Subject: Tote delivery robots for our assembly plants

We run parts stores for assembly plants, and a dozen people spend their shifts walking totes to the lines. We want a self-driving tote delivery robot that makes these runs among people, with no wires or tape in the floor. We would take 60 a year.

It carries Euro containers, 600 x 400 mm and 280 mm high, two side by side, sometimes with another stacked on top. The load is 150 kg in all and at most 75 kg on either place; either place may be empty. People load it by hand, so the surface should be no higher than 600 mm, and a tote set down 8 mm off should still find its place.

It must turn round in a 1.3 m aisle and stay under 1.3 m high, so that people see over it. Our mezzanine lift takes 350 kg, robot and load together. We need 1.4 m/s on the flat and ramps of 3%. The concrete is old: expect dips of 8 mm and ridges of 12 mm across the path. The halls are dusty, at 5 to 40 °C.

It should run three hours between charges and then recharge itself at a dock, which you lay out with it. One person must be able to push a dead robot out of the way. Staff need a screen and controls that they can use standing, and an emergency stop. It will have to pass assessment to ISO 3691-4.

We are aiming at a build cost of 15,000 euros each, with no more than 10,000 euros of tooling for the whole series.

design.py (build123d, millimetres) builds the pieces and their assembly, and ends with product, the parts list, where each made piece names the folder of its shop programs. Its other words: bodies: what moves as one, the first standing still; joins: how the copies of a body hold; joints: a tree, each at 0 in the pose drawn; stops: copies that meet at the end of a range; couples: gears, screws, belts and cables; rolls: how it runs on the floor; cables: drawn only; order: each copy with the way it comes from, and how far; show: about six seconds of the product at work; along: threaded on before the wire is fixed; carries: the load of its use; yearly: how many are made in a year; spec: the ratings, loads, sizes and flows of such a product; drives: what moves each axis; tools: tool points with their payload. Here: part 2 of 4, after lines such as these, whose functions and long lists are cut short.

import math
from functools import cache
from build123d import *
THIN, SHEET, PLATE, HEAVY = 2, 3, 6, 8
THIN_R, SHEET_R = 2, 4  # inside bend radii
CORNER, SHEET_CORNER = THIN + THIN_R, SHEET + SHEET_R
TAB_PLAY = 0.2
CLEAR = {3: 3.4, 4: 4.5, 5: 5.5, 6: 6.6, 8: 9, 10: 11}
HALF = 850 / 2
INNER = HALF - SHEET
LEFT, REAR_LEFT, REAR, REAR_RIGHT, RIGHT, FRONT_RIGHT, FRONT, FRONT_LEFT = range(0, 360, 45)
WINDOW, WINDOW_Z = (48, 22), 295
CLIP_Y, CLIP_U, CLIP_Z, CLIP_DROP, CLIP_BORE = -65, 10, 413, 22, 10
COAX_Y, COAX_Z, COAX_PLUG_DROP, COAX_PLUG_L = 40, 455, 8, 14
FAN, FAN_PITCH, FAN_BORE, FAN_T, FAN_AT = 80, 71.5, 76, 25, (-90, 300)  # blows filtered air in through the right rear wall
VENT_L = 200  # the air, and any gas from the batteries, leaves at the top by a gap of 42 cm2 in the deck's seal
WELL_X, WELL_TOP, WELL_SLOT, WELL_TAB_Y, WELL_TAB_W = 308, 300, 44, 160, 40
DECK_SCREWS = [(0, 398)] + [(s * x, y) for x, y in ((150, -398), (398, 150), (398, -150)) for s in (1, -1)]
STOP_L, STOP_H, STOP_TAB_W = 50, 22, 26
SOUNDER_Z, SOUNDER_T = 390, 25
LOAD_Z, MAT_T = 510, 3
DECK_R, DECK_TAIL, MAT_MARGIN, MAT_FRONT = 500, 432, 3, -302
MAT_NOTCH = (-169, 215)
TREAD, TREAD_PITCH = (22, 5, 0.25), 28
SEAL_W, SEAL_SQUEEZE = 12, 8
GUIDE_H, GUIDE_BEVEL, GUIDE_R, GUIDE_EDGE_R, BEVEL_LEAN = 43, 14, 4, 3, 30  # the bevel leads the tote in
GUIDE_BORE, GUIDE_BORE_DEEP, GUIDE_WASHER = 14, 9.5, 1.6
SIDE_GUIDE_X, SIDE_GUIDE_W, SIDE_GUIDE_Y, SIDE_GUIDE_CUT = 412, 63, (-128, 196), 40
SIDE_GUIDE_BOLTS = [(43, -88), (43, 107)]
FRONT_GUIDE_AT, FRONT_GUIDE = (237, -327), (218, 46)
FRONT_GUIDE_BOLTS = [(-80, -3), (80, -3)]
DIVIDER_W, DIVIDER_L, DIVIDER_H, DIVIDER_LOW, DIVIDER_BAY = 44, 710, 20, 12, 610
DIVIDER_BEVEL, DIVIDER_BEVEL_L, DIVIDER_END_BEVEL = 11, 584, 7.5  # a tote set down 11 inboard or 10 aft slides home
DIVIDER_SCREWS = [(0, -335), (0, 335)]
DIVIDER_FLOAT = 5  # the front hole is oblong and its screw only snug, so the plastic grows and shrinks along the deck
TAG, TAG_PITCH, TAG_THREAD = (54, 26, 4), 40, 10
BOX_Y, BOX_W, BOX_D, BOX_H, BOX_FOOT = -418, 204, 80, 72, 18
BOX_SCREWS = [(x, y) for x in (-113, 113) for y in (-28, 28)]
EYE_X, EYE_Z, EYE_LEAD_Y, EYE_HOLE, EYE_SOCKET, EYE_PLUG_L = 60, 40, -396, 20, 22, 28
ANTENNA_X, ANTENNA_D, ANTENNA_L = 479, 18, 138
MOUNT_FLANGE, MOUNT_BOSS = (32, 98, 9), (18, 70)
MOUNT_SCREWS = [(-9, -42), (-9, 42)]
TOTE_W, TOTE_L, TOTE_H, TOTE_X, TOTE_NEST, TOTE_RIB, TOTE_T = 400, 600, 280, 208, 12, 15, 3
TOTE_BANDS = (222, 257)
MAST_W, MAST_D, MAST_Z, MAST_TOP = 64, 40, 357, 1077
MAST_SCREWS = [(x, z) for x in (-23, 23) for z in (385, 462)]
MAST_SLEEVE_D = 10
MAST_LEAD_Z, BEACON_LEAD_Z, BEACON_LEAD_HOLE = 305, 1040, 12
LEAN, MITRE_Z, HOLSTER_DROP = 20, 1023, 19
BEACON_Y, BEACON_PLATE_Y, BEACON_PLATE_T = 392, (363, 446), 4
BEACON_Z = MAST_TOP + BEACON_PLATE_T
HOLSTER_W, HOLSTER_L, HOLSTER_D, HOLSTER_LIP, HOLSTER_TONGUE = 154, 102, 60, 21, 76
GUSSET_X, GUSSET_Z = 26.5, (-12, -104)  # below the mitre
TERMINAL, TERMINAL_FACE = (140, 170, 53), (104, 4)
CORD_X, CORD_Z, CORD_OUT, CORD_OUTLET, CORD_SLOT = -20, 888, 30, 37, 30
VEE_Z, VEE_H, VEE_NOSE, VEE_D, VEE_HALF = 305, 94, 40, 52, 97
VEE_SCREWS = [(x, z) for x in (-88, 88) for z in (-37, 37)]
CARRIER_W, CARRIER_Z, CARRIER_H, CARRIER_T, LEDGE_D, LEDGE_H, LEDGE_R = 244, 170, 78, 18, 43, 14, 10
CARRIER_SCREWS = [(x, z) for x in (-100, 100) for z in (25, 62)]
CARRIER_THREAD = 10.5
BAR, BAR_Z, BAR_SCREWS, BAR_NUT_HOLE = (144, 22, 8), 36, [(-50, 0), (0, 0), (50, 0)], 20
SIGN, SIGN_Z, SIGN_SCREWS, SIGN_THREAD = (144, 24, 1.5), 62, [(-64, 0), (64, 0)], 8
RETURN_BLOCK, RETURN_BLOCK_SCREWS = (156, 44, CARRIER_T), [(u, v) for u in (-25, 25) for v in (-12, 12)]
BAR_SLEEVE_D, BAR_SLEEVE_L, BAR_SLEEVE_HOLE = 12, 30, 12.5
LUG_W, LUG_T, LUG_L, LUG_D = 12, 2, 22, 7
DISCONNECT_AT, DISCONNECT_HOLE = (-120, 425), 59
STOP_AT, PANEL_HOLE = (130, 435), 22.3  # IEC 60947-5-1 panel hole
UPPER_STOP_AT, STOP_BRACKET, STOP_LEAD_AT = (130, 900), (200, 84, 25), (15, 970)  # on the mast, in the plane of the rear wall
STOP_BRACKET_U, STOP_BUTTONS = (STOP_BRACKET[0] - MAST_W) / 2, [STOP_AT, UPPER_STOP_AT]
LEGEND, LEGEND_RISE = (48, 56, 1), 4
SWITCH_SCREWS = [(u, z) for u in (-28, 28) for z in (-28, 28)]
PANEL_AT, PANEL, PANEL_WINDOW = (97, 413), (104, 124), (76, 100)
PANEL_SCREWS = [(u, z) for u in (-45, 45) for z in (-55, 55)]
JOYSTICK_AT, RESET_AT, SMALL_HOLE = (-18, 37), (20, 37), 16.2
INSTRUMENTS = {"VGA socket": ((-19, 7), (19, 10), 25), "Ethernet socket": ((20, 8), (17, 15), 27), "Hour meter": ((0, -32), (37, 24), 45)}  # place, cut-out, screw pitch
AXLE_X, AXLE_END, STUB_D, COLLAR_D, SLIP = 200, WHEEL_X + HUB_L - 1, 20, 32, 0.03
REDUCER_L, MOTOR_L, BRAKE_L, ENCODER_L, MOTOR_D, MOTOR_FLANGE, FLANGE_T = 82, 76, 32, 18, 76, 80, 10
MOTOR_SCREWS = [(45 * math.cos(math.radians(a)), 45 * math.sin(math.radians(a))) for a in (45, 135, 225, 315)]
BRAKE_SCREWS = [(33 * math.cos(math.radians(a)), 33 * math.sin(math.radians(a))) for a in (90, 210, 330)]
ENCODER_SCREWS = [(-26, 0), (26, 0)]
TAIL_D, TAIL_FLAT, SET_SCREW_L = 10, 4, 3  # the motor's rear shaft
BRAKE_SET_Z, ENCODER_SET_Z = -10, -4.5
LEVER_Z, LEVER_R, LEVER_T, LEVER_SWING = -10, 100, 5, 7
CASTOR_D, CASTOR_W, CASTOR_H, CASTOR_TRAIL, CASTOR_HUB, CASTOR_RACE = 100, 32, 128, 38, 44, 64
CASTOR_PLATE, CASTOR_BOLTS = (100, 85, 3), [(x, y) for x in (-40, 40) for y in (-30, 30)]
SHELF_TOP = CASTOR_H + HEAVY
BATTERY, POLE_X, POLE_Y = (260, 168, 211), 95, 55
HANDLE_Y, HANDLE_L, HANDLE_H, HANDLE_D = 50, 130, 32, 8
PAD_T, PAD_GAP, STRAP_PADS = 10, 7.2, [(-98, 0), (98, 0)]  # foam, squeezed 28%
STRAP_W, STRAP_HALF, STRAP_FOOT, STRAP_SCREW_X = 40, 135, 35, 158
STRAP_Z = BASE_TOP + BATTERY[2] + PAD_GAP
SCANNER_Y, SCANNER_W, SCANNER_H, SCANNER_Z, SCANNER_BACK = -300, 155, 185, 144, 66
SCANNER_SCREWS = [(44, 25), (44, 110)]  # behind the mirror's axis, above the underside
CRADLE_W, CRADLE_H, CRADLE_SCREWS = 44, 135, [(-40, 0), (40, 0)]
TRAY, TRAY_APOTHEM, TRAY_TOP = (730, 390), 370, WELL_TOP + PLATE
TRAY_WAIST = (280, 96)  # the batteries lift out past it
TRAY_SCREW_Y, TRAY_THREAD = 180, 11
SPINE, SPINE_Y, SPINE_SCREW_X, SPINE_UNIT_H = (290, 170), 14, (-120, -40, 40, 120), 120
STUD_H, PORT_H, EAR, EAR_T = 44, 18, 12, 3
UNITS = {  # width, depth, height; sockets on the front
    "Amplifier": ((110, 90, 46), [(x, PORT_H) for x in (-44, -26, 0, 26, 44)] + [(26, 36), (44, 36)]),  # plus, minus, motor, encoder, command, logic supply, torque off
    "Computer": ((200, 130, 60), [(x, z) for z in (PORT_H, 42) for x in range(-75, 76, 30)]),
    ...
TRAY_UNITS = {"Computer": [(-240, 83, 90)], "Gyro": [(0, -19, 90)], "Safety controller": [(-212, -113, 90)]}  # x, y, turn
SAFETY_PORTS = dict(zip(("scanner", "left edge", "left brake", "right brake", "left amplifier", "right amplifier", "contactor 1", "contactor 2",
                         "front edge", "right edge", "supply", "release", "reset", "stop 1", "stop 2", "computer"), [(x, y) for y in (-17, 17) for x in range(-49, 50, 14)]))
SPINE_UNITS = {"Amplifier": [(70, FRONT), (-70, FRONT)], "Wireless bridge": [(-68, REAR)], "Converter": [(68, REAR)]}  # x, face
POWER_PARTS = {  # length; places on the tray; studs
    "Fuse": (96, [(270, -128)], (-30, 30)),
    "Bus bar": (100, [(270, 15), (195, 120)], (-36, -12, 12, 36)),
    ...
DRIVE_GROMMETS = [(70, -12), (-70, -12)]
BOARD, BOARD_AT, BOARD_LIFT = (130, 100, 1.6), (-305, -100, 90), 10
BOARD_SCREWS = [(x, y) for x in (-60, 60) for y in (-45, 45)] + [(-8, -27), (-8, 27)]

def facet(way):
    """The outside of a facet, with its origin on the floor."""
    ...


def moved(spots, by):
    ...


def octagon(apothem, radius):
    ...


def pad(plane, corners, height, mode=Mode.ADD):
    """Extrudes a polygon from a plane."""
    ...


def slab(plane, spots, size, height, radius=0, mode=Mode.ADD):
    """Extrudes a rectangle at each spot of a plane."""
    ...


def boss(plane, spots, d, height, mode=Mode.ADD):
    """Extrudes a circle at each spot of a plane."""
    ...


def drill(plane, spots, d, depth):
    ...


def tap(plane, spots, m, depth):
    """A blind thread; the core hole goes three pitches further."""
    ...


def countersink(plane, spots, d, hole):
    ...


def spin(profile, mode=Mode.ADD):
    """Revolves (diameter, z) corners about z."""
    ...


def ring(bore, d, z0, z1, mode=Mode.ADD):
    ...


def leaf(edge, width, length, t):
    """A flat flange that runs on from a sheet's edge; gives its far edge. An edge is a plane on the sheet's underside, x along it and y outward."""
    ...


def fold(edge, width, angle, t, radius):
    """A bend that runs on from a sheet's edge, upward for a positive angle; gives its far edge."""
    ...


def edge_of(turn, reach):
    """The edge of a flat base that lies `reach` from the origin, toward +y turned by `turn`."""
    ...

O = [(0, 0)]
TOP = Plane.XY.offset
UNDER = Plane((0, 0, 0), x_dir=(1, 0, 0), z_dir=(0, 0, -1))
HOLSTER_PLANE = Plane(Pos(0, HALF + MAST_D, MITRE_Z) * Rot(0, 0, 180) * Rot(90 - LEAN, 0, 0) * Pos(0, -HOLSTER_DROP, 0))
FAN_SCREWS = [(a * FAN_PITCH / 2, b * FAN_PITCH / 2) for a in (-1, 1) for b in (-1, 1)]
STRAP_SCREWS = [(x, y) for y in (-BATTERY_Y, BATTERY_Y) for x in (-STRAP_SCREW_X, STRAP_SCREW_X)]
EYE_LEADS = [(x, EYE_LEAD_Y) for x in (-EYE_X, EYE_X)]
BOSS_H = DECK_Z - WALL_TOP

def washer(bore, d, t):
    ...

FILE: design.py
MOTOR_PLUG = (0, MOTOR_D / 2 + 14, -34)
BRAKE_PLUG = (0, MOTOR_D / 2 + 4, -26)
ENCODER_PLUG = (0, 28, -9)


def upright(plug):
    """The face of a socket that points up from a motor, brake or encoder."""
    return Plane(plug, x_dir=(1, 0, 0), z_dir=(0, 1, 0))


def make_motor_stator():
    with BuildPart() as stator:
        slab(Plane.XY, O, (MOTOR_FLANGE, MOTOR_FLANGE), -HEAVY, 6)
        boss(Plane.XY, O, MOTOR_D, -MOTOR_L)
        boss(Plane.XY, O, 50 - SLIP, 3)
        boss(upright(MOTOR_PLUG), O, 20, -18)
        spin([(0, 3), (14.1, 3), (14.1, -11.9), (43, -11.9), (43, -62.1), (10.1, -62.1), (10.1, -MOTOR_L), (0, -MOTOR_L)], Mode.SUBTRACT)
        drill(Plane.XY, MOTOR_SCREWS, CLEAR[5], HEAVY)
        boss(TOP(-MOTOR_L), BRAKE_SCREWS, 4, 11, Mode.SUBTRACT)
    return stator.part


def make_motor_rotor():
    tail = -MOTOR_L - BRAKE_L - ENCODER_L + 4
    with BuildPart() as rotor:
        spin([(0, 23), (14, 23), (14, -12), (42, -12), (42, -62), (TAIL_D - SLIP, -62), (TAIL_D - SLIP, tail), (0, tail)])
        slab(TOP(tail), [(0, -TAIL_FLAT - 2)], (TAIL_D, 4), -MOTOR_L - tail, mode=Mode.SUBTRACT)
    return rotor.part


def set_screw_seat(z):
    return Plane((0, -TAIL_FLAT - SET_SCREW_L, z), z_dir=(0, -1, 0))


def tail_bore(depth, z):
    """Slides on the motor's rear shaft; the flat drives it, and a set screw keeps its place."""
    with BuildSketch() as bore:
        Circle(TAIL_D / 2)
        with Locations((0, -TAIL_FLAT - SLIP - 2)):
            Rectangle(TAIL_D, 4, mode=Mode.SUBTRACT)
    extrude(bore.sketch, amount=-depth, mode=Mode.SUBTRACT)
    drill(set_screw_seat(z).offset(SET_SCREW_L), O, 3, TAIL_D)


TRUNNIONS = [Plane((s * (MOTOR_D / 2 - 5), 0, LEVER_Z), z_dir=(s, 0, 0)) for s in (-1, 1)]


def make_brake_body():
    with BuildPart() as body:
        spin([(58, 0), (MOTOR_D, 0), (MOTOR_D, -BRAKE_L), (19, -BRAKE_L), (19, -5.7), (58, -5.7)])
        boss(upright(BRAKE_PLUG), O, 9, -8)
        drill(Plane.XY, BRAKE_SCREWS, 4.3, BRAKE_L)
        boss(TOP(-BRAKE_L), ENCODER_SCREWS, 3, 7, Mode.SUBTRACT)
        for plane in TRUNNIONS:
            boss(plane.offset(-0.1), O, 4.1, 6, Mode.SUBTRACT)
    return body.part


def make_brake_lever():
    """The brake's hand release: a yoke that lifts the armature when its eye is drawn away from the motor, and springs back."""
    with BuildPart() as lever:
        with BuildSketch(TOP(LEVER_Z)):
            Circle(MOTOR_D / 2 + 1 + LEVER_T)
            with Locations((0, -6)):
                Rectangle(2 * MOTOR_D, MOTOR_D, align=(Align.CENTER, Align.MIN), mode=Mode.INTERSECT)
            with Locations((0, LEVER_R / 2)):
                SlotCenterToCenter(LEVER_R, 12, rotation=90)
            Circle(MOTOR_D / 2 + 1, mode=Mode.SUBTRACT)
            with Locations((0, LEVER_R)):
                Circle(1.5, mode=Mode.SUBTRACT)
        extrude(amount=LEVER_T / 2, both=True)
        for plane in TRUNNIONS:
            boss(plane, O, 4, 8)
    return lever.part


def make_brake_disc():
    with BuildPart() as disc:
        spin([(0, -0.1), (56, -0.1), (56, -5.6), (18, -5.6), (18, -14), (0, -14)])
        tail_bore(BRAKE_L, BRAKE_SET_Z)
    return disc.part


def make_encoder_case():
    with BuildPart() as case:
        boss(Plane.XY, O, 44, -ENCODER_L)
        slab(Plane.XY, O, (60, 10), -3, 3)
        boss(upright(ENCODER_PLUG), O, 10, -9)
        spin([(0, 0), (16.1, 0), (16.1, -7.9), (34, -7.9), (34, -10.1), (16.1, -10.1), (16.1, -15), (0, -15)], Mode.SUBTRACT)
        drill(Plane.XY, ENCODER_SCREWS, CLEAR[3], 3)
        boss(set_screw_seat(ENCODER_SET_Z), O, CLEAR[3], 16, Mode.SUBTRACT)  # way to the set screw
    return case.part


def make_encoder_disc():
    with BuildPart() as disc:
        ring(0, 16, -14, -1)
        ring(16, 32, -10, -8)
        tail_bore(ENCODER_L, ENCODER_SET_Z)
    return disc.part


# Castors: the swivel axis is z, the plate's top lies at z = 0 and the wheel trails at -x

CASTOR_AXLE = Plane((-CASTOR_TRAIL, 0, CASTOR_D / 2 - CASTOR_H), x_dir=(1, 0, 0), z_dir=(0, 1, 0))


def make_castor_plate():
    with BuildPart() as plate:
        slab(Plane.XY, O, CASTOR_PLATE, -CASTOR_PLATE[2], 7.5)
        drill(Plane.XY, CASTOR_BOLTS, CLEAR[8], CASTOR_PLATE[2])
        spin([(0, -3), (46, -3), (59, -7.9), (12, -7.9), (12, -15.6), (18, -15.6), (12, -18.6), (0, -18.6)])  # upper race and king pin
    return plate.part


def make_castor_fork():
    with BuildPart() as fork:
        with BuildSketch(Plane.XZ):
            with Locations((-CASTOR_TRAIL, CASTOR_D / 2 - CASTOR_H)):
                Circle(13)
            with Locations((0, -18)):
                Rectangle(CASTOR_RACE, 10)
            make_hull()
        extrude(amount=CASTOR_HUB / 2 + 2.5, both=True)
        slab(TOP(-15.5), O, (2 * CASTOR_D, CASTOR_HUB), -CASTOR_H, mode=Mode.SUBTRACT)
        spin([(0, -13), (CASTOR_RACE, -13), (59, -8), (0, -8)])  # lower race
        drill(Plane.XY, O, 12.2, 20)
        boss(CASTOR_AXLE.offset(-CASTOR_HUB / 2), O, 10, CASTOR_HUB)
        for s in (-1, 1):  # bolt head and nut
            with BuildSketch(CASTOR_AXLE.offset(s * (CASTOR_HUB / 2 + 2.5))):
                RegularPolygon(8, 6, major_radius=False)
            extrude(amount=s * 6.5)
    return fork.part


def make_castor_wheel():
    half, hub = CASTOR_W / 2 - 1, CASTOR_HUB / 2 - 0.2
    side = [(10.1, hub), (22, hub), (22, 6), (68, 6), (70, half), (78, half)]
    with BuildPart() as wheel:
        spin(side + [(d, -z) for d, z in side[::-1]])
    return wheel.part


def make_castor_tread():
    with BuildPart() as tread:
        ring(78, CASTOR_D, -CASTOR_W / 2, CASTOR_W / 2)
        fillet(tread.edges().filter_by(GeomType.CIRCLE).group_by(SortBy.RADIUS)[-1], 5)
    return tread.part


# Batteries, scanner and the electrical tray

POLES = [(x, POLE_Y) for x in (POLE_X, -POLE_X)]  # plus, minus
POLE_D, POLE_H, STUD_D = 16, 16, 12


def make_battery():
    """A handle stands on each side of the strap."""
    with BuildPart() as battery:
        slab(Plane.XY, O, BATTERY, BATTERY[2], 6)
        fillet(battery.edges().group_by(Axis.Z)[-1] + battery.edges().group_by(Axis.Z)[0], 5)
        for y in (-HANDLE_Y, HANDLE_Y):
            with BuildSketch(Plane((0, y, BATTERY[2]), x_dir=(1, 0, 0), z_dir=(0, -1, 0))):
                RectangleRounded(HANDLE_L, 2 * HANDLE_H, 2 * HANDLE_D)
                RectangleRounded(HANDLE_L - 2 * HANDLE_D, 2 * (HANDLE_H - HANDLE_D), HANDLE_D, mode=Mode.SUBTRACT)
            extrude(amount=HANDLE_D / 2, both=True)
        boss(TOP(BATTERY[2]), POLES, POLE_D, POLE_H)
    return battery.part


def make_battery_pad():
    """At its free thickness."""
    with BuildPart() as foam:
        slab(Plane.XY, O, (STOP_L, STOP_H), PAD_T)
    return foam.part


def make_battery_strap():
    """Hangs from the tray by its feet and presses its pads on the battery; the origin lies under its middle."""
    drop, half = TRAY_TOP - STRAP_Z, STRAP_HALF - SHEET_CORNER
    with BuildPart() as strap:
        slab(Plane.XY, O, (2 * half, STRAP_W), SHEET)
        for turn in (90, -90):
            edge = leaf(fold(edge_of(turn, half), STRAP_W, 90, SHEET, SHEET_R), STRAP_W, drop - SHEET_CORNER - SHEET_R, SHEET)
            leaf(fold(edge, STRAP_W, -90, SHEET, SHEET_R), STRAP_W, STRAP_FOOT - SHEET_R, SHEET)
        drill(TOP(drop + SHEET), [(-STRAP_SCREW_X, 0), (STRAP_SCREW_X, 0)], CLEAR[6], SHEET)
    return strap.part


SCANNER_PLUGS = [(-25, 45), (25, 45), (0, 45)]  # data, supply, safety outputs and field choice
SCAN_GAP = (12, 78)  # the optics lie between these heights


def make_scanner():
    """The mirror turns about z; the hood overhangs the optics."""
    low, high = SCAN_GAP
    with BuildPart() as scanner:
        with BuildSketch():
            Circle(SCANNER_W / 2)
            Rectangle(2 * SCANNER_W, SCANNER_W, align=(Align.CENTER, Align.MAX), mode=Mode.INTERSECT)
            Rectangle(SCANNER_W, SCANNER_BACK, align=(Align.CENTER, Align.MIN))
        extrude(amount=SCANNER_H)
        slab(TOP(low), [(0, 20 - SCANNER_W / 2)], (2 * SCANNER_W, SCANNER_W), high - low, mode=Mode.SUBTRACT)
        slab(Plane.XZ.offset(SCANNER_W / 2 - 8), [(0, WINDOW_Z - SCANNER_Z)], (60, 30), 10, 3)  # status display
        boss(TOP(SCANNER_H), SCANNER_PLUGS, 16, 12)
        for s in (-1, 1):
            boss(Plane.YZ.offset(s * SCANNER_W / 2), SCANNER_SCREWS, 6, -s * 12, Mode.SUBTRACT)
    return scanner.part


def make_scanner_window():
    low, high = SCAN_GAP
    with BuildPart() as optics:
        spin([(0, low), (104, low), (136, high), (0, high)])
        slab(Plane.XY, [(0, 20 + SCANNER_W / 2)], (SCANNER_W, SCANNER_W), SCANNER_H, mode=Mode.SUBTRACT)
    return optics.part


def make_scanner_bracket():
    """The upper holes are slots, by which the scan plane is levelled."""
    half = SCANNER_W / 2 - SHEET_R
    lower, upper = [(0, z + SCANNER_Z - SHELF_TOP) for _, z in SCANNER_SCREWS]
    with BuildPart() as bracket:
        slab(Plane.XY, O, (2 * half, CRADLE_W), SHEET)
        for turn in (90, -90):
            leaf(fold(edge_of(turn, half), CRADLE_W, 90, SHEET, SHEET_R), CRADLE_W, CRADLE_H - SHEET_CORNER, SHEET)
        drill(TOP(SHEET), CRADLE_SCREWS, CLEAR[6], SHEET)
        with BuildSketch(Plane.YZ):
            with Locations(lower):
                Circle(CLEAR[6] / 2)
            with Locations(upper):
                SlotCenterToCenter(5, CLEAR[6])
        extrude(amount=SCANNER_W, both=True, mode=Mode.SUBTRACT)
    return bracket.part


def unit_ears(name):
    w, d, _ = UNITS[name][0]
    return [(s * (w + EAR) / 2, y) for s in (-1, 1) for y in ((0,) if d < 80 else (EAR - d / 2, d / 2 - EAR))]


def cased_unit(name, fins=0):
    """A bought electronic unit on its mounting flange, with its sockets toward +y."""
    (w, d, h), ports = UNITS[name]
    with BuildPart() as unit:
        slab(Plane.XY, O, (w + 2 * EAR, d), EAR_T, 3)
        slab(Plane.XY, O, (w, d), h, 3)
        if fins:
            slab(TOP(h), [((k + 0.5) * (w - 12) / fins - (w - 12) / 2, 0) for k in range(fins)], (5, d), -7, mode=Mode.SUBTRACT)
        if ports:
            slab(Plane.XZ.offset(-d / 2), ports, (13, 12), -6)
        drill(TOP(EAR_T), unit_ears(name), CLEAR[4], EAR_T)
    return unit.part


SAFETY_H = UNITS["Safety controller"][0][2]


def make_safety_controller():
    """Coded plug-in terminals for wires to 1.5 mm2."""
    with BuildPart() as unit:
        add(cased_unit("Safety controller"))
        slab(TOP(SAFETY_H), SAFETY_PORTS.values(), (12, 18), 6)
    return unit.part


def power_ears(name):
    return [(0, s * (POWER_PARTS[name][0] + EAR) / 2) for s in (-1, 1)]


COIL_PLUG = (-28, 0, PORT_H)


def power_part(name, width, height):
    """A bought part for heavy cables: an insulating base with a row of studs."""
    length, _, studs = POWER_PARTS[name]
    with BuildPart() as part:
        slab(Plane.XY, O, (24, length + 2 * EAR), EAR_T, 3)
        slab(Plane.XY, O, (width, length), height, 4)
        boss(TOP(height), [(0, y) for y in studs], STUD_D, STUD_H + 6 - height)
        if name in ("Contactor", "Charge diode"):  # the socket of its coil and its signal contact
            slab(Plane.YZ.offset(COIL_PLUG[0]), [COIL_PLUG[1:]], (13, 12), 8)
        else:  # the fuse link, the resistor or the bar
            slab(TOP(height), O, (16, studs[-1] - studs[0] + 18), 4)
        drill(TOP(EAR_T), power_ears(name), CLEAR[4], EAR_T)
    return part.part


def on_tray(x, y, turn=0):
    return Pos(x, y, TRAY_TOP) * Rot(0, 0, turn)


def on_spine(x, way):
    """In the spine's own coordinates; the sockets point down."""
    return Pos(x, SPINE_UNIT_H, HEAVY) * Rot(0, 0, 180) if way == FRONT else Pos(x, SPINE_UNIT_H, 0) * Rot(180, 0, 0)


def in_plan(places):
    return [tuple(at.position)[:2] for at in places]


UNIT_SCREWS = in_plan(on_tray(*at) * Pos(*ear) for name in TRAY_UNITS for at in TRAY_UNITS[name] for ear in unit_ears(name))
UNIT_SCREWS += [spot for name in POWER_PARTS for at in POWER_PARTS[name][1] for spot in moved(power_ears(name), at)]
SPINE_EARS = [on_spine(*at) * Pos(*ear) for name in SPINE_UNITS for at in SPINE_UNITS[name] for ear in unit_ears(name)]
STANDOFFS = in_plan(on_tray(*BOARD_AT) * Pos(*hole) for hole in BOARD_SCREWS)
TRAY_SCREWS = [(s * (WELL_X + HEAVY / 2), y) for s in (-1, 1) for y in (-TRAY_SCREW_Y, TRAY_SCREW_Y)]
SPINE_SCREWS = [(x, SPINE_Y) for x in SPINE_SCREW_X]
SPINE_FOOT, SPINE_FOOT_SCREWS = Plane((0, 0, HEAVY / 2), x_dir=(1, 0, 0), z_dir=(0, -1, 0)), [(x, 0) for x in SPINE_SCREW_X]


def make_tray():
    """Power on the left wing, controls on the right; both batteries lift out between the wings."""
    with BuildPart() as tray:
        with BuildSketch():
            Rectangle(*TRAY)
            add(octagon(TRAY_APOTHEM, SHEET_R), mode=Mode.INTERSECT)
        extrude(amount=PLATE)
        fillet(tray.edges().filter_by(Axis.Z), 10)
        slab(Plane.XY, [(0, s * (TRAY_WAIST[1] + TRAY[1]) / 2) for s in (-1, 1)], (TRAY_WAIST[0], TRAY[1]), PLATE, 10, Mode.SUBTRACT)
        drill(TOP(PLATE), DRIVE_GROMMETS, 40, PLATE)
        drill(TOP(PLATE), TRAY_SCREWS + SPINE_SCREWS, CLEAR[4], PLATE)
        drill(TOP(PLATE), STRAP_SCREWS, 6, PLATE)
        drill(TOP(PLATE), UNIT_SCREWS, 4, PLATE)
        drill(TOP(PLATE), STANDOFFS, 3, PLATE)
    return tray.part


def make_spine():
    """Stands on the tray's waist and stiffens it; also the amplifiers' heat sink."""
    with BuildPart() as spine:
        slab(Plane.XY, [(0, SPINE[1] / 2)], SPINE, HEAVY, 5)
        drill(TOP(HEAVY), in_plan(SPINE_EARS), 4, HEAVY)
        tap(SPINE_FOOT, SPINE_FOOT_SCREWS, 4, TRAY_THREAD)
    return spine.part


def make_stop_board():
    with BuildPart() as board:
        slab(Plane.XY, O, BOARD, BOARD[2])
        drill(TOP(BOARD[2]), BOARD_SCREWS, 3.2, BOARD[2])
    return board.part


def make_standoff():
    with BuildPart() as standoff:
        with BuildSketch():
            RegularPolygon(5.5 / 2, 6, major_radius=False)
        extrude(amount=BOARD_LIFT)
        boss(Plane.XY, O, 3, -6)
        drill(TOP(BOARD_LIFT), O, 3, 7)
    return standoff.part


def make_fan_frame():
    with BuildPart() as frame:
        slab(Plane.XY, O, (FAN, FAN), FAN_T, 4)
        drill(TOP(FAN_T), O, FAN_BORE, FAN_T)
        for size in ((FAN - 2, 5), (5, FAN - 2)):  # struts
            slab(Plane.XY, O, size, 3)
        boss(Plane.XY, O, 35, 3.9)
        spin([(0, 3), (4, 3), (4, 15.1), (7, 15.1), (7, 17), (0, 17)])  # spindle
        drill(TOP(FAN_T), FAN_SCREWS, 4.3, FAN_T)
    return frame.part


def make_fan_rotor():
    with BuildPart() as rotor:
        spin([(4.1, 4), (35, 4), (35, 23), (0, 23), (0, 17.2), (8, 17.2), (8, 15), (4.1, 15)])
        with Locations(*[Rot(0, 0, 360 * k / 7) * Pos(25.5, 0, 13.5) * Rot(40, 0, 0) for k in range(7)]):
            Box(21, 22, 1.2)
    return rotor.part


def make_fan_filter():
    with BuildPart() as guard:
        slab(Plane.XY, O, (FAN, FAN), 3, 4)
        boss(Plane.XY, O, FAN_BORE, 7)
        slab(TOP(7), [(x, 0) for x in range(-24, 25, 8)], (5, 48), -7, mode=Mode.SUBTRACT)
        drill(TOP(3), FAN_SCREWS, 4.3, 3)
    return guard.part


def make_sounder():
    with BuildPart() as sounder:
        slab(Plane.XY, O, (FAN, FAN), 3, 4)
        spin([(0, 0), (72, 0), (72, 8), (44, SOUNDER_T), (0, SOUNDER_T)])
        drill(TOP(3), FAN_SCREWS, 4.3, 3)
    return sounder.part


def grommet(hole, bore, t):
    with BuildPart() as rubber:
        spin([(bore, 2), (hole + 3, 2), (hole + 3, 0), (hole, 0), (hole, -t), (hole + 1.5, -t), (hole + 1.5, -t - 1), (hole, -t - 2), (bore, -t - 2)])
    return rubber.part


def make_cable_clip():
    """Its tab lies on z = 0; the loop hangs below the screw."""
    with BuildPart() as clip:
        slab(Plane.XY, [(0, 5 - CLIP_DROP / 2)], (20, CLIP_DROP + 10), 2)
        loop = Plane((-10, -CLIP_DROP, CLIP_BORE / 2 + 3), x_dir=(0, 1, 0), z_dir=(1, 0, 0))
        boss(loop, O, CLIP_BORE + 5, 20)
        boss(loop, O, CLIP_BORE, 20, Mode.SUBTRACT)
        drill(TOP(2), O, 8.4, 2)
    return clip.part


# Deck

SIDE_BOLTS = [(s * (SIDE_GUIDE_X + x), y) for s in (1, -1) for x, y in SIDE_GUIDE_BOLTS]
FRONT_BOLTS = [spot for s in (1, -1) for spot in moved(FRONT_GUIDE_BOLTS, (s * FRONT_GUIDE_AT[0], FRONT_GUIDE_AT[1]))]
DECK_M4 = moved(BOX_SCREWS, (0, BOX_Y)) + [(s * (ANTENNA_X + x), y) for s in (1, -1) for x, y in MOUNT_SCREWS]
SUNK = {5: 2.24 * 5}  # ISO 10642 heads


def make_deck():
    with BuildPart() as deck:
        with BuildSketch():
            Circle(DECK_R)
            with Locations((0, DECK_TAIL)):
                Rectangle(2 * DECK_R, DECK_R, align=(Align.CENTER, Align.MIN), mode=Mode.SUBTRACT)
                Rectangle(MAST_W + 4, 2 * (DECK_TAIL - HALF + 1), mode=Mode.SUBTRACT)
            with GridLocations(2 * ANTENNA_X, 0, 2, 1):
                SlotOverall(MOUNT_BOSS[1] + 0.4, MOUNT_BOSS[0] + 0.4, rotation=90, mode=Mode.SUBTRACT)
        extrude(amount=PLATE)
        drill(TOP(PLATE), DECK_SCREWS + SIDE_BOLTS + FRONT_BOLTS, CLEAR[6], PLATE)
        drill(TOP(PLATE), EYE_LEADS, EYE_HOLE, PLATE)
        drill(TOP(PLATE), DIVIDER_SCREWS, 6, PLATE)
        drill(TOP(PLATE), DECK_M4, 4, PLATE)
    return deck.part


def make_deck_seal():
    """At its free height; the deck presses it down onto the rim."""
    with BuildPart() as seal:
        with BuildSketch(TOP(-SEAL_SQUEEZE / 2)):
            add(octagon(INNER - 0.5, 20))
            add(octagon(INNER - SEAL_W - 0.5, 20 - SEAL_W), mode=Mode.SUBTRACT)
        extrude(amount=BOSS_H + SEAL_SQUEEZE)
        slab(facet(FRONT_LEFT), O, (VENT_L, 4 * BOSS_H), -2 * SEAL_W, mode=Mode.SUBTRACT)
    return seal.part


@cache
def make_left_mat():
    """Cut from matting with a diamond tread."""
    inner, (length, width, relief) = DIVIDER_W / 2 + 2, TREAD
    with BuildPart() as mat:
        with BuildSketch() as outline:
            Circle(DECK_R - MAT_MARGIN)
            with Locations((inner, MAT_FRONT)):
                Rectangle(DECK_R, HALF - 2 - MAT_FRONT, align=Align.MIN, mode=Mode.INTERSECT)
            with Locations((SIDE_GUIDE_X - 1, MAT_NOTCH[0])):
                Rectangle(DECK_R, MAT_NOTCH[1] - MAT_NOTCH[0], align=Align.MIN, mode=Mode.SUBTRACT)
            with Locations(*[(x + 20, y) for x, y in DECK_SCREWS if x > 0]):  # the deck screws stay in reach
                SlotCenterToCenter(40, 18, mode=Mode.SUBTRACT)
        extrude(amount=MAT_T - relief)
        lugs = [Pos(inner + (i + 0.5) * TREAD_PITCH, MAT_FRONT + (k + 0.5) * TREAD_PITCH) * Rot(0, 0, 45 + 90 * (i + k)) for i in range(DECK_R // TREAD_PITCH) for k in range(2 * DECK_R // TREAD_PITCH)]
        with BuildSketch(TOP(MAT_T - relief)):
            with Locations(*[at for at in lugs if all(outline.face().is_inside((at * Pos(s * length / 2, 0)).position) for s in (-1.1, 0, 1.1))]):
                Polygon((-length / 2, 0), (0, -width / 2), (length / 2, 0), (0, width / 2), align=None)
        extrude(amount=relief)
    return mat.part


def make_right_mat():
    with BuildPart() as mat:
        add(mirror(make_left_mat(), Plane.YZ, mode=Mode.PRIVATE))
    return mat.part


BEVEL_SLOPE = math.tan(math.radians(BEVEL_LEAN))
BEVEL_W = GUIDE_BEVEL * BEVEL_SLOPE
SIDE_GUIDE_OUTLINE = [(0, SIDE_GUIDE_Y[0]), (SIDE_GUIDE_W, SIDE_GUIDE_Y[0]), (SIDE_GUIDE_W, SIDE_GUIDE_Y[1] - SIDE_GUIDE_CUT), (SIDE_GUIDE_W - SIDE_GUIDE_CUT, SIDE_GUIDE_Y[1]), (0, SIDE_GUIDE_Y[1])]
TAG_SCREWS = [(-TAG_PITCH / 2, 0), (TAG_PITCH / 2, 0)]


def tag_plane(s):
    return Plane((s * (SIDE_GUIDE_W - SIDE_GUIDE_CUT / 2), SIDE_GUIDE_Y[1] - SIDE_GUIDE_CUT / 2, GUIDE_H / 2), x_dir=(-1, s, 0), z_dir=(s, 1, 0))


def guide_bolts(spots):
    drill(TOP(GUIDE_H), spots, CLEAR[6], GUIDE_H)
    drill(TOP(GUIDE_H), spots, GUIDE_BORE, GUIDE_BORE_DEEP)


def make_left_guide():
    with BuildPart() as guide:
        pad(Plane.XY, SIDE_GUIDE_OUTLINE, GUIDE_H)
        fillet(guide.edges().filter_by(Axis.Z), GUIDE_R)
        fillet(guide.edges().group_by(Axis.Z)[-1], GUIDE_EDGE_R)
        pad(Plane.XZ.offset(-DECK_R), [(0, GUIDE_H - GUIDE_BEVEL), (BEVEL_W, GUIDE_H), (0, GUIDE_H)], 2 * DECK_R, Mode.SUBTRACT)
        guide_bolts(SIDE_GUIDE_BOLTS)
        tap(tag_plane(1), TAG_SCREWS, 4, TAG_THREAD)
    return guide.part


def make_right_guide():
    with BuildPart() as guide:
        add(mirror(make_left_guide(), Plane.YZ, mode=Mode.PRIVATE))
    return guide.part


def make_front_guide():
    face = FRONT_GUIDE[1] / 2
    with BuildPart() as guide:
        slab(Plane.XY, O, FRONT_GUIDE, GUIDE_H, 1.5 * GUIDE_R)
        fillet(guide.edges().group_by(Axis.Z)[-1], GUIDE_EDGE_R)
        pad(Plane.YZ.offset(-DECK_R), [(face, GUIDE_H - GUIDE_BEVEL), (face, GUIDE_H), (face - BEVEL_W, GUIDE_H)], 2 * DECK_R, Mode.SUBTRACT)
        guide_bolts(FRONT_GUIDE_BOLTS)
    return guide.part


BEVEL_TIP = 0.3  # the bevelling cutter's point runs this far off the face


def make_divider():
    """Low where the totes' rims pass over it; its raised ends stop them. Its flanks and the ends' faces are bevelled like the guides."""
    flank, end, top = DIVIDER_W / 2 + BEVEL_TIP, DIVIDER_BAY / 2, DIVIDER_BEVEL * BEVEL_SLOPE + BEVEL_TIP
    tip = DIVIDER_LOW - top / BEVEL_SLOPE
    with BuildPart() as divider:
        slab(Plane.XY, O, (DIVIDER_W, DIVIDER_L), DIVIDER_H, 1.5 * GUIDE_R)
        fillet(divider.edges().group_by(Axis.Z)[-1], GUIDE_EDGE_R)
        bay = [(end, DIVIDER_LOW), (end, DIVIDER_H - DIVIDER_END_BEVEL), (end + DIVIDER_END_BEVEL * BEVEL_SLOPE, DIVIDER_H)]
        pad(Plane.YZ.offset(-DIVIDER_W), bay + [(-y, z) for y, z in bay[::-1]], 2 * DIVIDER_W, Mode.SUBTRACT)
        for s in (-1, 1):
            pad(Plane.XZ.offset(-DIVIDER_BEVEL_L / 2), [(s * flank, tip), (s * flank, DIVIDER_LOW), (s * (flank - top), DIVIDER_LOW)], DIVIDER_BEVEL_L, Mode.SUBTRACT)
            with Locations(*[Pos(s * flank, y, tip) * Rot(0, 0, 90 - 90 * s) for y in (-DIVIDER_BEVEL_L / 2, DIVIDER_BEVEL_L / 2)]):  # the cutter's run-out
                Cone(0, top, DIVIDER_LOW - tip, align=(Align.CENTER, Align.CENTER, Align.MIN), mode=Mode.SUBTRACT)
        for d, depth in ((CLEAR[6], DIVIDER_H), (GUIDE_BORE, GUIDE_BORE_DEEP)):
            with BuildSketch(TOP(DIVIDER_H)):
                with Locations(DIVIDER_SCREWS[0]):
                    SlotCenterToCenter(DIVIDER_FLOAT, d, rotation=90)
                with Locations(DIVIDER_SCREWS[1]):
                    Circle(d / 2)
            extrude(amount=-depth, mode=Mode.SUBTRACT)
    return divider.part


def lozenge(w, h):
    return [(-w / 2, -h / 6), (h / 3 - w / 2, -h / 2), (w / 2 - h / 3, -h / 2), (w / 2, -h / 6), (w / 2, h / 6), (w / 2 - h / 3, h / 2), (h / 3 - w / 2, h / 2), (-w / 2, h / 6)]


def make_tag():
    with BuildPart() as tag:
        pad(Plane.XY, lozenge(*TAG[:2]), TAG[2])
        drill(TOP(TAG[2]), TAG_SCREWS, CLEAR[4], TAG[2])
    return tag.part


def make_sensor_box():
    """The origin lies under its lid."""
    drop, w, d = BOX_H - THIN, BOX_W - 2 * CORNER, BOX_D - 2 * CORNER
    with BuildPart() as box:
        slab(Plane.XY, O, (w, d), THIN)
        for turn in (0, 180):
            leaf(fold(edge_of(turn, d / 2), w, -90, THIN, THIN_R), BOX_W, drop - THIN_R, THIN)
        for turn in (90, -90):
            side = BOX_D - 2 * THIN - 1
            edge = leaf(fold(edge_of(turn, w / 2), d, -90, THIN, THIN_R), side, drop - THIN_R - CORNER, THIN)
            leaf(fold(edge, side, 90, THIN, THIN_R), side, BOX_FOOT - THIN_R, THIN)
        drill(TOP(THIN - drop), BOX_SCREWS, CLEAR[4], THIN)
        boss(Plane.XZ.offset(-BOX_D / 2), [(x, EYE_Z - drop) for x in (-EYE_X, EYE_X)], 18.3, THIN, Mode.SUBTRACT)
    return box.part


EYE_Y = BOX_Y + BOX_D / 2 - THIN
EYE_PLUG = Plane((0, -EYE_SOCKET, EYE_LEAD_Y - EYE_Y), z_dir=(0, -1, 0))
PLUG_NOSE = 6


def make_tote_sensor():
    """An M18 nose on a small block, with an M8 socket below; the shoulder lies on z = 0."""
    with BuildPart() as sensor:
        slab(Plane.XY, [(0, 17 - EYE_SOCKET)], (22, 34), -24, 3)
        boss(Plane.XY, O, 18, 12)
        drill(EYE_PLUG, O, PLUG_NOSE, PLUG_NOSE)
    return sensor.part


def round_plug(d, length):
    """Its nose lies in the socket, below z = 0."""
    with BuildPart() as plug:
        spin([(0, -PLUG_NOSE), (PLUG_NOSE, -PLUG_NOSE), (PLUG_NOSE, 0), (d, 0), (d, 0.6 * length), (0.7 * d, length), (0, length)])
    return plug.part


def make_antenna_mount():
    """An insulating plug in the deck; its flange lies under the plate."""
    with BuildPart() as mount:
        slab(Plane.XY, [(-3, 0)], MOUNT_FLANGE, -MOUNT_FLANGE[2], 6)
        with BuildSketch():
            SlotOverall(MOUNT_BOSS[1], MOUNT_BOSS[0], rotation=90)
        extrude(amount=PLATE)
        drill(TOP(PLATE), O, 6, PLATE + MOUNT_FLANGE[2])
        drill(Plane.XY, MOUNT_SCREWS, CLEAR[4], MOUNT_FLANGE[2])
    return mount.part


ANTENNA_PLUG = Plane((0, ANTENNA_D / 2, -COAX_PLUG_DROP), z_dir=(0, 1, 0))


def make_antenna():
    with BuildPart() as antenna:
        spin([(0, 13), (6, 13), (6, 0), (ANTENNA_D, 0), (ANTENNA_D, 3 - ANTENNA_L), (ANTENNA_D - 5, -ANTENNA_L), (0, -ANTENNA_L)])
        drill(ANTENNA_PLUG, O, PLUG_NOSE, PLUG_NOSE)
    return antenna.part


def make_tote():
    w, l, base = TOTE_W - 2 * TOTE_RIB, TOTE_L - 2 * TOTE_RIB, TOTE_RIB + TOTE_T + 1
    low, high = TOTE_BANDS

    def ribs(spots, size, z0, z1):
        slab(TOP(z0), spots, size, z1 - z0)

    with BuildPart() as tote:
        slab(Plane.XY, O, (TOTE_W - 2 * base, TOTE_L - 2 * base), TOTE_NEST, 6)
        slab(TOP(TOTE_NEST), O, (w, l), TOTE_H - TOTE_NEST, 8)
        for z in (TOTE_NEST, low, high, TOTE_H - TOTE_T):
            slab(TOP(z), O, (TOTE_W, TOTE_L), TOTE_T, 20)
        across, along = (TOTE_W, TOTE_T), (TOTE_T, TOTE_L)
        ribs([(0, -245), (0, 245)], across, TOTE_NEST, high)
        ribs([(0, y) for y in (-88, -68, 68, 88)], across, TOTE_NEST, low)
        ribs([(0, -74), (0, 74)], across, low, high)
        ribs([(-148, 0), (148, 0)], along, TOTE_NEST, TOTE_H)
        ribs([(-72, 0), (72, 0)], along, low, high)
        ribs(O, across, high, TOTE_H)
        ribs(O, along, high, TOTE_H)
        ribs(O, (296, TOTE_L), 43, 43 + TOTE_T)
        with Locations(*[Pos(a * (w / 2 + 2), b * (l / 2 + 2), (TOTE_H + TOTE_NEST) / 2) * Rot(0, 0, 45 * a * b) for a in (-1, 1) for b in (-1, 1)]):
            Box(19, TOTE_T, TOTE_H - TOTE_NEST)  # corner ribs
        slab(TOP(TOTE_NEST + TOTE_T), O, (w - 2 * TOTE_T, l - 2 * TOTE_T), TOTE_H, 5, Mode.SUBTRACT)
        with BuildSketch(Plane.XZ):  # hand holes with finger grips
            with Locations((0, (low + TOTE_T + high) / 2)):
                Rectangle(144 - TOTE_T, high - low - TOTE_T)
            with Locations(*[(x, high + 9) for x in (-26, 0, 26)]):
                Circle(13, mode=Mode.SUBTRACT)
        extrude(amount=TOTE_L, both=True, mode=Mode.SUBTRACT)
    return tote.part


CARTON, BIN, PACK, BIN_SLOPE = (350, 550, 248), (180, 180, 294), (290, 60, 52), 5


def carton(length):
    with BuildPart() as box:
        slab(Plane.XY, O, (CARTON[0], length), CARTON[2])
        slab(Plane.XY, O, (CARTON[0] - 8, length - 8), CARTON[2] - 4, mode=Mode.SUBTRACT)
    return box.part


def make_carton():
    return carton(CARTON[1])


def make_short_carton():
    return carton(CARTON[1] - BIN[1] - 40)


def make_bin():
    """Its rim falls from one corner."""
    with BuildPart() as tub:
        slab(Plane.XY, O, BIN, BIN[2], 15)
        slab(TOP(3), O, (BIN[0] - 12, BIN[1] - 12), BIN[2], 10, Mode.SUBTRACT)
        split(bisect_by=Plane(Pos(BIN[0] / 2, BIN[1] / 2, BIN[2]) * Rot(BIN_SLOPE, -BIN_SLOPE, 0)), keep=Keep.BOTTOM)
    return tub.part


def make_pack():
    with BuildPart() as pack:
        pad(Plane.XZ.offset(-PACK[1] / 2), [(-PACK[0] / 2, 0), (PACK[0] / 2, 0), (PACK[0] / 2, PACK[2]), (30 - PACK[0] / 2, PACK[2]), (-PACK[0] / 2, 20)], PACK[1])
        fillet(pack.edges().group_by(Axis.Z)[-1], 4)
    return pack.part


# Mast

MAST_REAR = Plane((0, MAST_D / 2, -MAST_Z), x_dir=(-1, 0, 0), z_dir=(0, 1, 0))
MAST_FRONT = Plane((0, -MAST_D / 2, -MAST_Z), x_dir=(1, 0, 0), z_dir=(0, -1, 0))
MITRE_RUN = (MAST_TOP - MITRE_Z) * math.tan(math.radians(LEAN))


def make_mast():
    length = MAST_TOP - MAST_Z
    with BuildPart() as mast:
        with BuildSketch():
            RectangleRounded(MAST_W, MAST_D, SHEET + 1)
            RectangleRounded(MAST_W - 2 * SHEET, MAST_D - 2 * SHEET, 1, mode=Mode.SUBTRACT)
        extrude(amount=length)
        pad(Plane.YZ.offset(-MAST_W), [(MAST_D / 2, MITRE_Z - MAST_Z), (MAST_D / 2, length), (MAST_D / 2 - MITRE_RUN, length)], 2 * MAST_W, Mode.SUBTRACT)
        drill(MAST_REAR, MAST_SCREWS, CLEAR[6], MAST_D)
        drill(MAST_REAR, MAST_SCREWS, MAST_SLEEVE_D + TAB_PLAY, SHEET + 1)
        drill(MAST_REAR, [(-CORD_X, CORD_Z)], 10, SHEET)  # M10 x 1 for the terminal's socket
        drill(MAST_FRONT, [(0, BEACON_LEAD_Z), (-STOP_LEAD_AT[0], STOP_LEAD_AT[1])], BEACON_LEAD_HOLE, SHEET)
    return mast.part


MAST_SLEEVE_L = MAST_D - SHEET


def make_mast_sleeve():
    """Welded into the tube, so that the screw clamps through solid metal."""
    return washer(CLEAR[6], MAST_SLEEVE_D, MAST_SLEEVE_L)


def make_beacon_plate():
    front, back = BEACON_PLATE_Y
    with BuildPart() as plate:
        slab(Plane.XY, [(0, (front + back) / 2 - BEACON_Y)], (MAST_W, back - front), BEACON_PLATE_T, 3)
        drill(TOP(BEACON_PLATE_T), O, PANEL_HOLE, BEACON_PLATE_T)
    return plate.part


LIP = HOLSTER_LIP - SHEET_CORNER


def make_holster():
    """Its back lies on the mast's mitre; two walls with mitred lips take the terminal."""
    w, l = HOLSTER_W - 2 * SHEET_CORNER, HOLSTER_L - SHEET
    with BuildPart() as holster:
        slab(Plane.XY, [(0, -l / 2)], (w, l), SHEET)
        slab(Plane.XY, [(0, HOLSTER_TONGUE / 2)], (MAST_W, HOLSTER_TONGUE), SHEET)
        for s in (1, -1):
            edge = fold(Plane(Pos(s * w / 2, -l / 2, 0) * Rot(0, 0, -s * 90)), l, 90, SHEET, SHEET_R)
            edge = fold(leaf(edge, l, HOLSTER_D - 2 * SHEET_CORNER, SHEET), l, 90, SHEET, SHEET_R)
            pad(edge, [(-s * l / 2, 0), (s * (l / 2 - 5), 0), (s * (l / 2 - 5 - LIP), LIP), (-s * l / 2, LIP)], SHEET)
    return holster.part


def make_holster_foot():
    """Welded to the holster's lower edge; the terminal stands on it, and its cord hangs through the slot."""
    w = HOLSTER_W - 2 * SHEET_CORNER
    with BuildPart() as foot:
        edge = fold(leaf(edge_of(0, 0), w, HOLSTER_D - SHEET_CORNER, SHEET), w, 90, SHEET, SHEET_R)
        pad(edge, [(-w / 2, 0), (w / 2, 0), (w / 2 - LIP, LIP), (LIP - w / 2, LIP)], SHEET)
        slab(Plane.XY, [(CORD_X, CORD_OUTLET + (HOLSTER_D - CORD_SLOT) / 2)], (CORD_SLOT, HOLSTER_D), HOLSTER_LIP, 4, Mode.SUBTRACT)
    return foot.part


def make_holster_gusset():
    """Fills the wedge between the mast and the holster's back."""
    with BuildPart() as gusset:
        pad(Plane.XY, [(0, z) for z in GUSSET_Z] + [(-z * math.tan(math.radians(LEAN)), z) for z in GUSSET_Z[::-1]], SHEET)
    return gusset.part


def make_stop_bracket():
    """Welded to the mast's front; its flanges keep a hard push on the upper stop button from bending it."""
    w, h, d = STOP_BRACKET
    half, button = h / 2 - SHEET_CORNER, (UPPER_STOP_AT[0] - STOP_BRACKET_U, 0)
    with BuildPart() as bracket:
        slab(Plane.XY, O, (w, 2 * half), SHEET)
        for turn in (0, 180):
            leaf(fold(edge_of(turn, half), w, -90, SHEET, SHEET_R), w, d - SHEET_CORNER, SHEET)
        drill(TOP(SHEET), [button], PANEL_HOLE, SHEET)
        drill(TOP(SHEET), moved(SWITCH_SCREWS, button), CLEAR[4], SHEET)
    return bracket.part


SCREEN, SCREEN_Y, GLAND_L = (70, 62), 112, 22
SCREEN_Z = TERMINAL[2] + TERMINAL_FACE[1]


def make_terminal():
    """Stands on y = 0 with its back on z = 0."""
    w, h, d = TERMINAL
    with BuildPart() as terminal:
        slab(Plane.XY, [(0, h / 2)], (w, h), d)
        chamfer(terminal.edges().group_by(Axis.Z)[-1] + terminal.edges().group_by(Axis.Z)[0], 3)
        slab(TOP(d), [(0, (h + HOLSTER_LIP - 4) / 2)], (TERMINAL_FACE[0], h - HOLSTER_LIP - 4), TERMINAL_FACE[1], 3)
        slab(TOP(SCREEN_Z), [(0, SCREEN_Y)], SCREEN, -2, mode=Mode.SUBTRACT)
        slab(TOP(SCREEN_Z), [(x, 62) for x in range(-28, 29, 14)] + [(-14, 46), (0, 49), (14, 46), (0, 33)], (8, 8), 1, 2)  # keys
        boss(Plane.XZ, [(-CORD_X, CORD_OUTLET - SHEET)], 20, GLAND_L)
    return terminal.part

def make_screen():
    with BuildPart() as screen:
        slab(Plane.XY, O, SCREEN, -2)
    return screen.part


CORD_DROP, CORD_LOW = 18, 765


def make_cord_socket():
    """Screwed into the mast along z; its outlet points down."""
    with BuildPart() as socket:
        spin([(0, -6), (10, -6), (10, 0), (17, 0), (17, CORD_OUT + 9), (0, CORD_OUT + 9)])
        boss(Plane.XZ, [(0, CORD_OUT)], 15, CORD_DROP)
    return socket.part


def make_cord():
    """The coiled cord as it hangs, in the plane x = 0."""
    start = Vector(0, HALF + MAST_D + CORD_OUT, CORD_Z - CORD_DROP)
    outlet = HOLSTER_PLANE.from_local_coords((0, SHEET - HOLSTER_L - GLAND_L, CORD_OUTLET))
    bends = [start, start - Vector(0, 0, 20), Vector(0, start.Y + 2, CORD_LOW - 8), Vector(0, start.Y + 36, CORD_LOW - 8), outlet - HOLSTER_PLANE.y_dir * 16, outlet]
    with BuildPart() as cord:
        with BuildLine() as path:
            FilletPolyline(*bends, radius=16)
        with BuildSketch(Plane(start, z_dir=(0, 0, -1))):
            Circle(5)
        sweep(path=path.wire())
        for a, b in (bends[1:3], bends[4:2:-1]):  # the coils
            with Locations(*[Plane(a + (b - a).normalized() * s, z_dir=b - a) for s in range(8, int((b - a).length) - 18, 5)]):
                Cylinder(7, 3.5)
    return cord.part


def make_beacon_base():
    with BuildPart() as base:
        spin([(0, -21), (9, -21), (9, -30), (14, -30), (14, -15), (22, -15), (22, 0), (42, 0), (42, 14), (47, 17), (47, 24), (0, 24)])
    return base.part


def make_beacon_lens():
    return washer(42, 48, 28)


def make_beacon_cap():
    return washer(0, 48, 8)


def make_beacon_plug():
    """An angled plug; it is pushed into the beacon's socket, whose mouth lies at z = 0."""
    with BuildPart() as plug:
        spin([(0, 8), (9, 8), (9, 0), (15, 0), (15, -18), (0, -18)])
        boss(Plane.XZ, [(0, BEACON_LEAD_Z - BEACON_Z + 30)], 11, -22)
    return plug.part


def make_cable_cover():
    """A vee over the leads at the mast's foot; the origin lies inside its nose."""
    knee = math.tan(math.pi / 8)
    wing = (VEE_D - THIN) * math.sqrt(2) - (THIN + 2 * THIN_R) * knee
    flange = VEE_HALF - VEE_NOSE / 2 - (VEE_D - THIN) - (THIN + 2 * THIN_R) * knee
    with BuildPart() as cover:
        slab(Plane.XY, O, (VEE_NOSE, VEE_H), THIN)
        for turn in (90, -90):
            edge = leaf(fold(edge_of(turn, VEE_NOSE / 2), VEE_H, -45, THIN, THIN_R), VEE_H, wing, THIN)
            leaf(fold(edge, VEE_H, 45, THIN, THIN_R), VEE_H, flange, THIN)
        drill(TOP(2 * THIN - VEE_D), VEE_SCREWS, CLEAR[4], THIN)
    return cover.part


# Contacts and controls. Each lies with its back on z = 0 and y upward

def make_contact_block():
    with BuildPart() as block:
        slab(Plane.XY, [(0, CARRIER_H / 2)], (CARRIER_W, CARRIER_H), CARRIER_T)
        slab(Plane.XY, [(0, LEDGE_H / 2)], (CARRIER_W, LEDGE_H), LEDGE_D)
        fillet(block.edges().filter_by(Axis.Y).group_by(Axis.Z)[-1], LEDGE_R)
        drill(TOP(CARRIER_T), moved(BAR_SCREWS[::2], (0, BAR_Z)), CLEAR[5], CARRIER_T)
        drill(TOP(CARRIER_T), [(0, BAR_Z)], BAR_SLEEVE_HOLE, CARRIER_T)
        tap(TOP(CARRIER_T), moved(SIGN_SCREWS, (0, SIGN_Z)), 3, SIGN_THREAD)
        tap(UNDER, [(x, -z) for x, z in CARRIER_SCREWS], 4, CARRIER_THREAD)
    return block.part


def make_return_block():
    """Keeps the return bar, and so battery minus, off the frame."""
    with BuildPart() as block:
        slab(Plane.XY, O, RETURN_BLOCK, CARRIER_T, 6)
        drill(TOP(CARRIER_T), BAR_SCREWS[::2], CLEAR[5], CARRIER_T)
        drill(TOP(CARRIER_T), O, BAR_SLEEVE_HOLE, CARRIER_T)
        tap(UNDER, RETURN_BLOCK_SCREWS, 4, CARRIER_THREAD)
    return block.part


def make_contact_sleeve():
    """Carries the charging current from the bar's back to the lug. The stud clamps bar, sleeve and lug, copper on copper; the block takes none of that force."""
    return washer(CLEAR[5], BAR_SLEEVE_D, BAR_SLEEVE_L)


def make_contact_bar():
    with BuildPart() as bar:
        slab(Plane.XY, O, BAR, BAR[2], 3)
        drill(TOP(BAR[2]), BAR_SCREWS, CLEAR[5], BAR[2])
        countersink(TOP(BAR[2]), BAR_SCREWS, SUNK[5], CLEAR[5])
    return bar.part


def make_cable_lug():
    """Its barrel points along x."""
    with BuildPart() as lug:
        slab(Plane.XY, [(2, 0)], (LUG_W + 4, LUG_W), LUG_T, 3)
        boss(Plane((LUG_L, 0, LUG_D / 2), z_dir=(-1, 0, 0)), O, LUG_D, LUG_L - 8)
        drill(TOP(LUG_T), O, 5.3, LUG_T)
    return lug.part


def make_warning_plate():
    with BuildPart() as plate:
        slab(Plane.XY, O, SIGN, SIGN[2], 2)
        drill(TOP(SIGN[2]), SIGN_SCREWS, CLEAR[3], SIGN[2])
    return plate.part


def make_drag_chain():
    """Hangs from a tag under its screw; the last link reaches the floor."""
    with BuildPart() as chain:
        slab(Plane.XY, [(0, 5)], (12, 22), -1.5, 3)
        drill(Plane.XY, O, CLEAR[5], 1.5)
        for k in range(8):
            with BuildSketch(Plane((0, 11, -10 - 15.3 * k), x_dir=(0, 0, 1), z_dir=(k % 2, 1 - k % 2, 0))):
                SlotOverall(19.6, 9)
                SlotOverall(14.6, 4, mode=Mode.SUBTRACT)
            extrude(amount=1, both=True)
    return chain.part


def instrument_screws(name):
    pitch = INSTRUMENTS[name][2]
    return [(-pitch / 2, 0), (pitch / 2, 0)]


PANEL_M3 = [spot for name in INSTRUMENTS for spot in moved(instrument_screws(name), INSTRUMENTS[name][0])]


def make_service_panel():
    with BuildPart() as panel:
        slab(Plane.XY, O, PANEL, SHEET, 3)
        drill(TOP(SHEET), PANEL_SCREWS, CLEAR[4], SHEET)
        drill(TOP(SHEET), [JOYSTICK_AT, RESET_AT], SMALL_HOLE, SHEET)
        for at, size, _ in INSTRUMENTS.values():
            slab(Plane.XY, [at], size, SHEET, mode=Mode.SUBTRACT)
        drill(TOP(SHEET), PANEL_M3, 3, SHEET)
    return panel.part


DEVICE_DEEP, BEZEL_T = 26, 2


def instrument(name):
    _, (w, h), pitch = INSTRUMENTS[name]
    with BuildPart() as unit:
        pad(Plane.XY, lozenge(pitch + 9, h + 3), BEZEL_T)
        slab(Plane.XY, O, (w - 0.4, h - 0.4), -DEVICE_DEEP)
        slab(TOP(BEZEL_T), O, (w - 5, h / 2 + 1), -1.5, mode=Mode.SUBTRACT)
        drill(TOP(BEZEL_T), instrument_screws(name), CLEAR[3], BEZEL_T)
    return unit.part


def make_joystick_socket():
    with BuildPart() as socket:
        spin([(0, -DEVICE_DEEP), (16, -DEVICE_DEEP), (16, 0), (20, 0), (20, 3), (14, 3), (14, -6), (0, -6)])
    return socket.part


def make_reset_button():
    with BuildPart() as button:
        spin([(0, -DEVICE_DEEP), (16, -DEVICE_DEEP), (16, 4), (13, 4), (12, 8), (0, 9)])
        with BuildSketch():
            RegularPolygon(10.5, 6, major_radius=False, rotation=30)
        extrude(amount=4)
    return button.part


def make_lamp():
    with BuildPart() as lamp:
        spin([(0, -DEVICE_DEEP), (22, -DEVICE_DEEP), (22, 0), (29, 0), (29, 14), (24, 19), (0, 20)])
    return lamp.part


SWITCH_BODY, SWITCH_DEEP, SWITCH_STUDS = 68, 42, [(-16, 0), (16, 0)]


def switch_housing():
    """Lies behind the wall, with four tapped corners."""
    slab(TOP(-SHEET), O, (SWITCH_BODY, SWITCH_BODY), -10, 5)
    slab(TOP(-SHEET), O, (46, 46), SHEET + 8 - SWITCH_DEEP, 5)
    drill(TOP(-SHEET), SWITCH_SCREWS, 4, 10)


def make_disconnect_body():
    with BuildPart() as body:
        switch_housing()
        boss(TOP(-SWITCH_DEEP), SWITCH_STUDS, STUD_D, 8)
        boss(TOP(-SHEET), O, DISCONNECT_HOLE - 1, SHEET + 1)
        spin([(0, 1), (12.1, 1), (12.1, -9.9), (18, -9.9), (18, -13.1), (0, -13.1)], Mode.SUBTRACT)
    return body.part


def make_disconnect_knob():
    with BuildPart() as knob:
        spin([(0, -13), (17, -13), (17, -10), (12, -10), (12, 1.1), (48, 1.1), (46, 5), (26, 12), (20, 24), (0, 24)])
    return knob.part


STOP_TRAVEL = 5


def make_stop_block():
    with BuildPart() as block:
        switch_housing()
        slab(TOP(-SWITCH_DEEP), SWITCH_STUDS, (12, 24), 8)  # a two-pole terminal for each contact
        drill(TOP(-SHEET), O, 22, 10)
    return block.part


def make_stop_legend():
    w, h, t = LEGEND
    with BuildPart() as plate:
        with BuildSketch() as outline:
            with Locations((0, LEGEND_RISE)):
                Rectangle(w, h)
            fillet(outline.vertices().group_by(Axis.Y)[-1], w / 2 - 1)
        extrude(amount=t)
        drill(TOP(t), O, PANEL_HOLE, t)
    return plate.part


def make_stop_barrel():
    with BuildPart() as barrel:
        spin([(0, -12), (22, -12), (22, 0), (36, 0), (36, 16), (12.1, 16), (12.1, 0), (16.2, 0), (16.2, -3 - STOP_TRAVEL), (0, -3 - STOP_TRAVEL)])
    return barrel.part
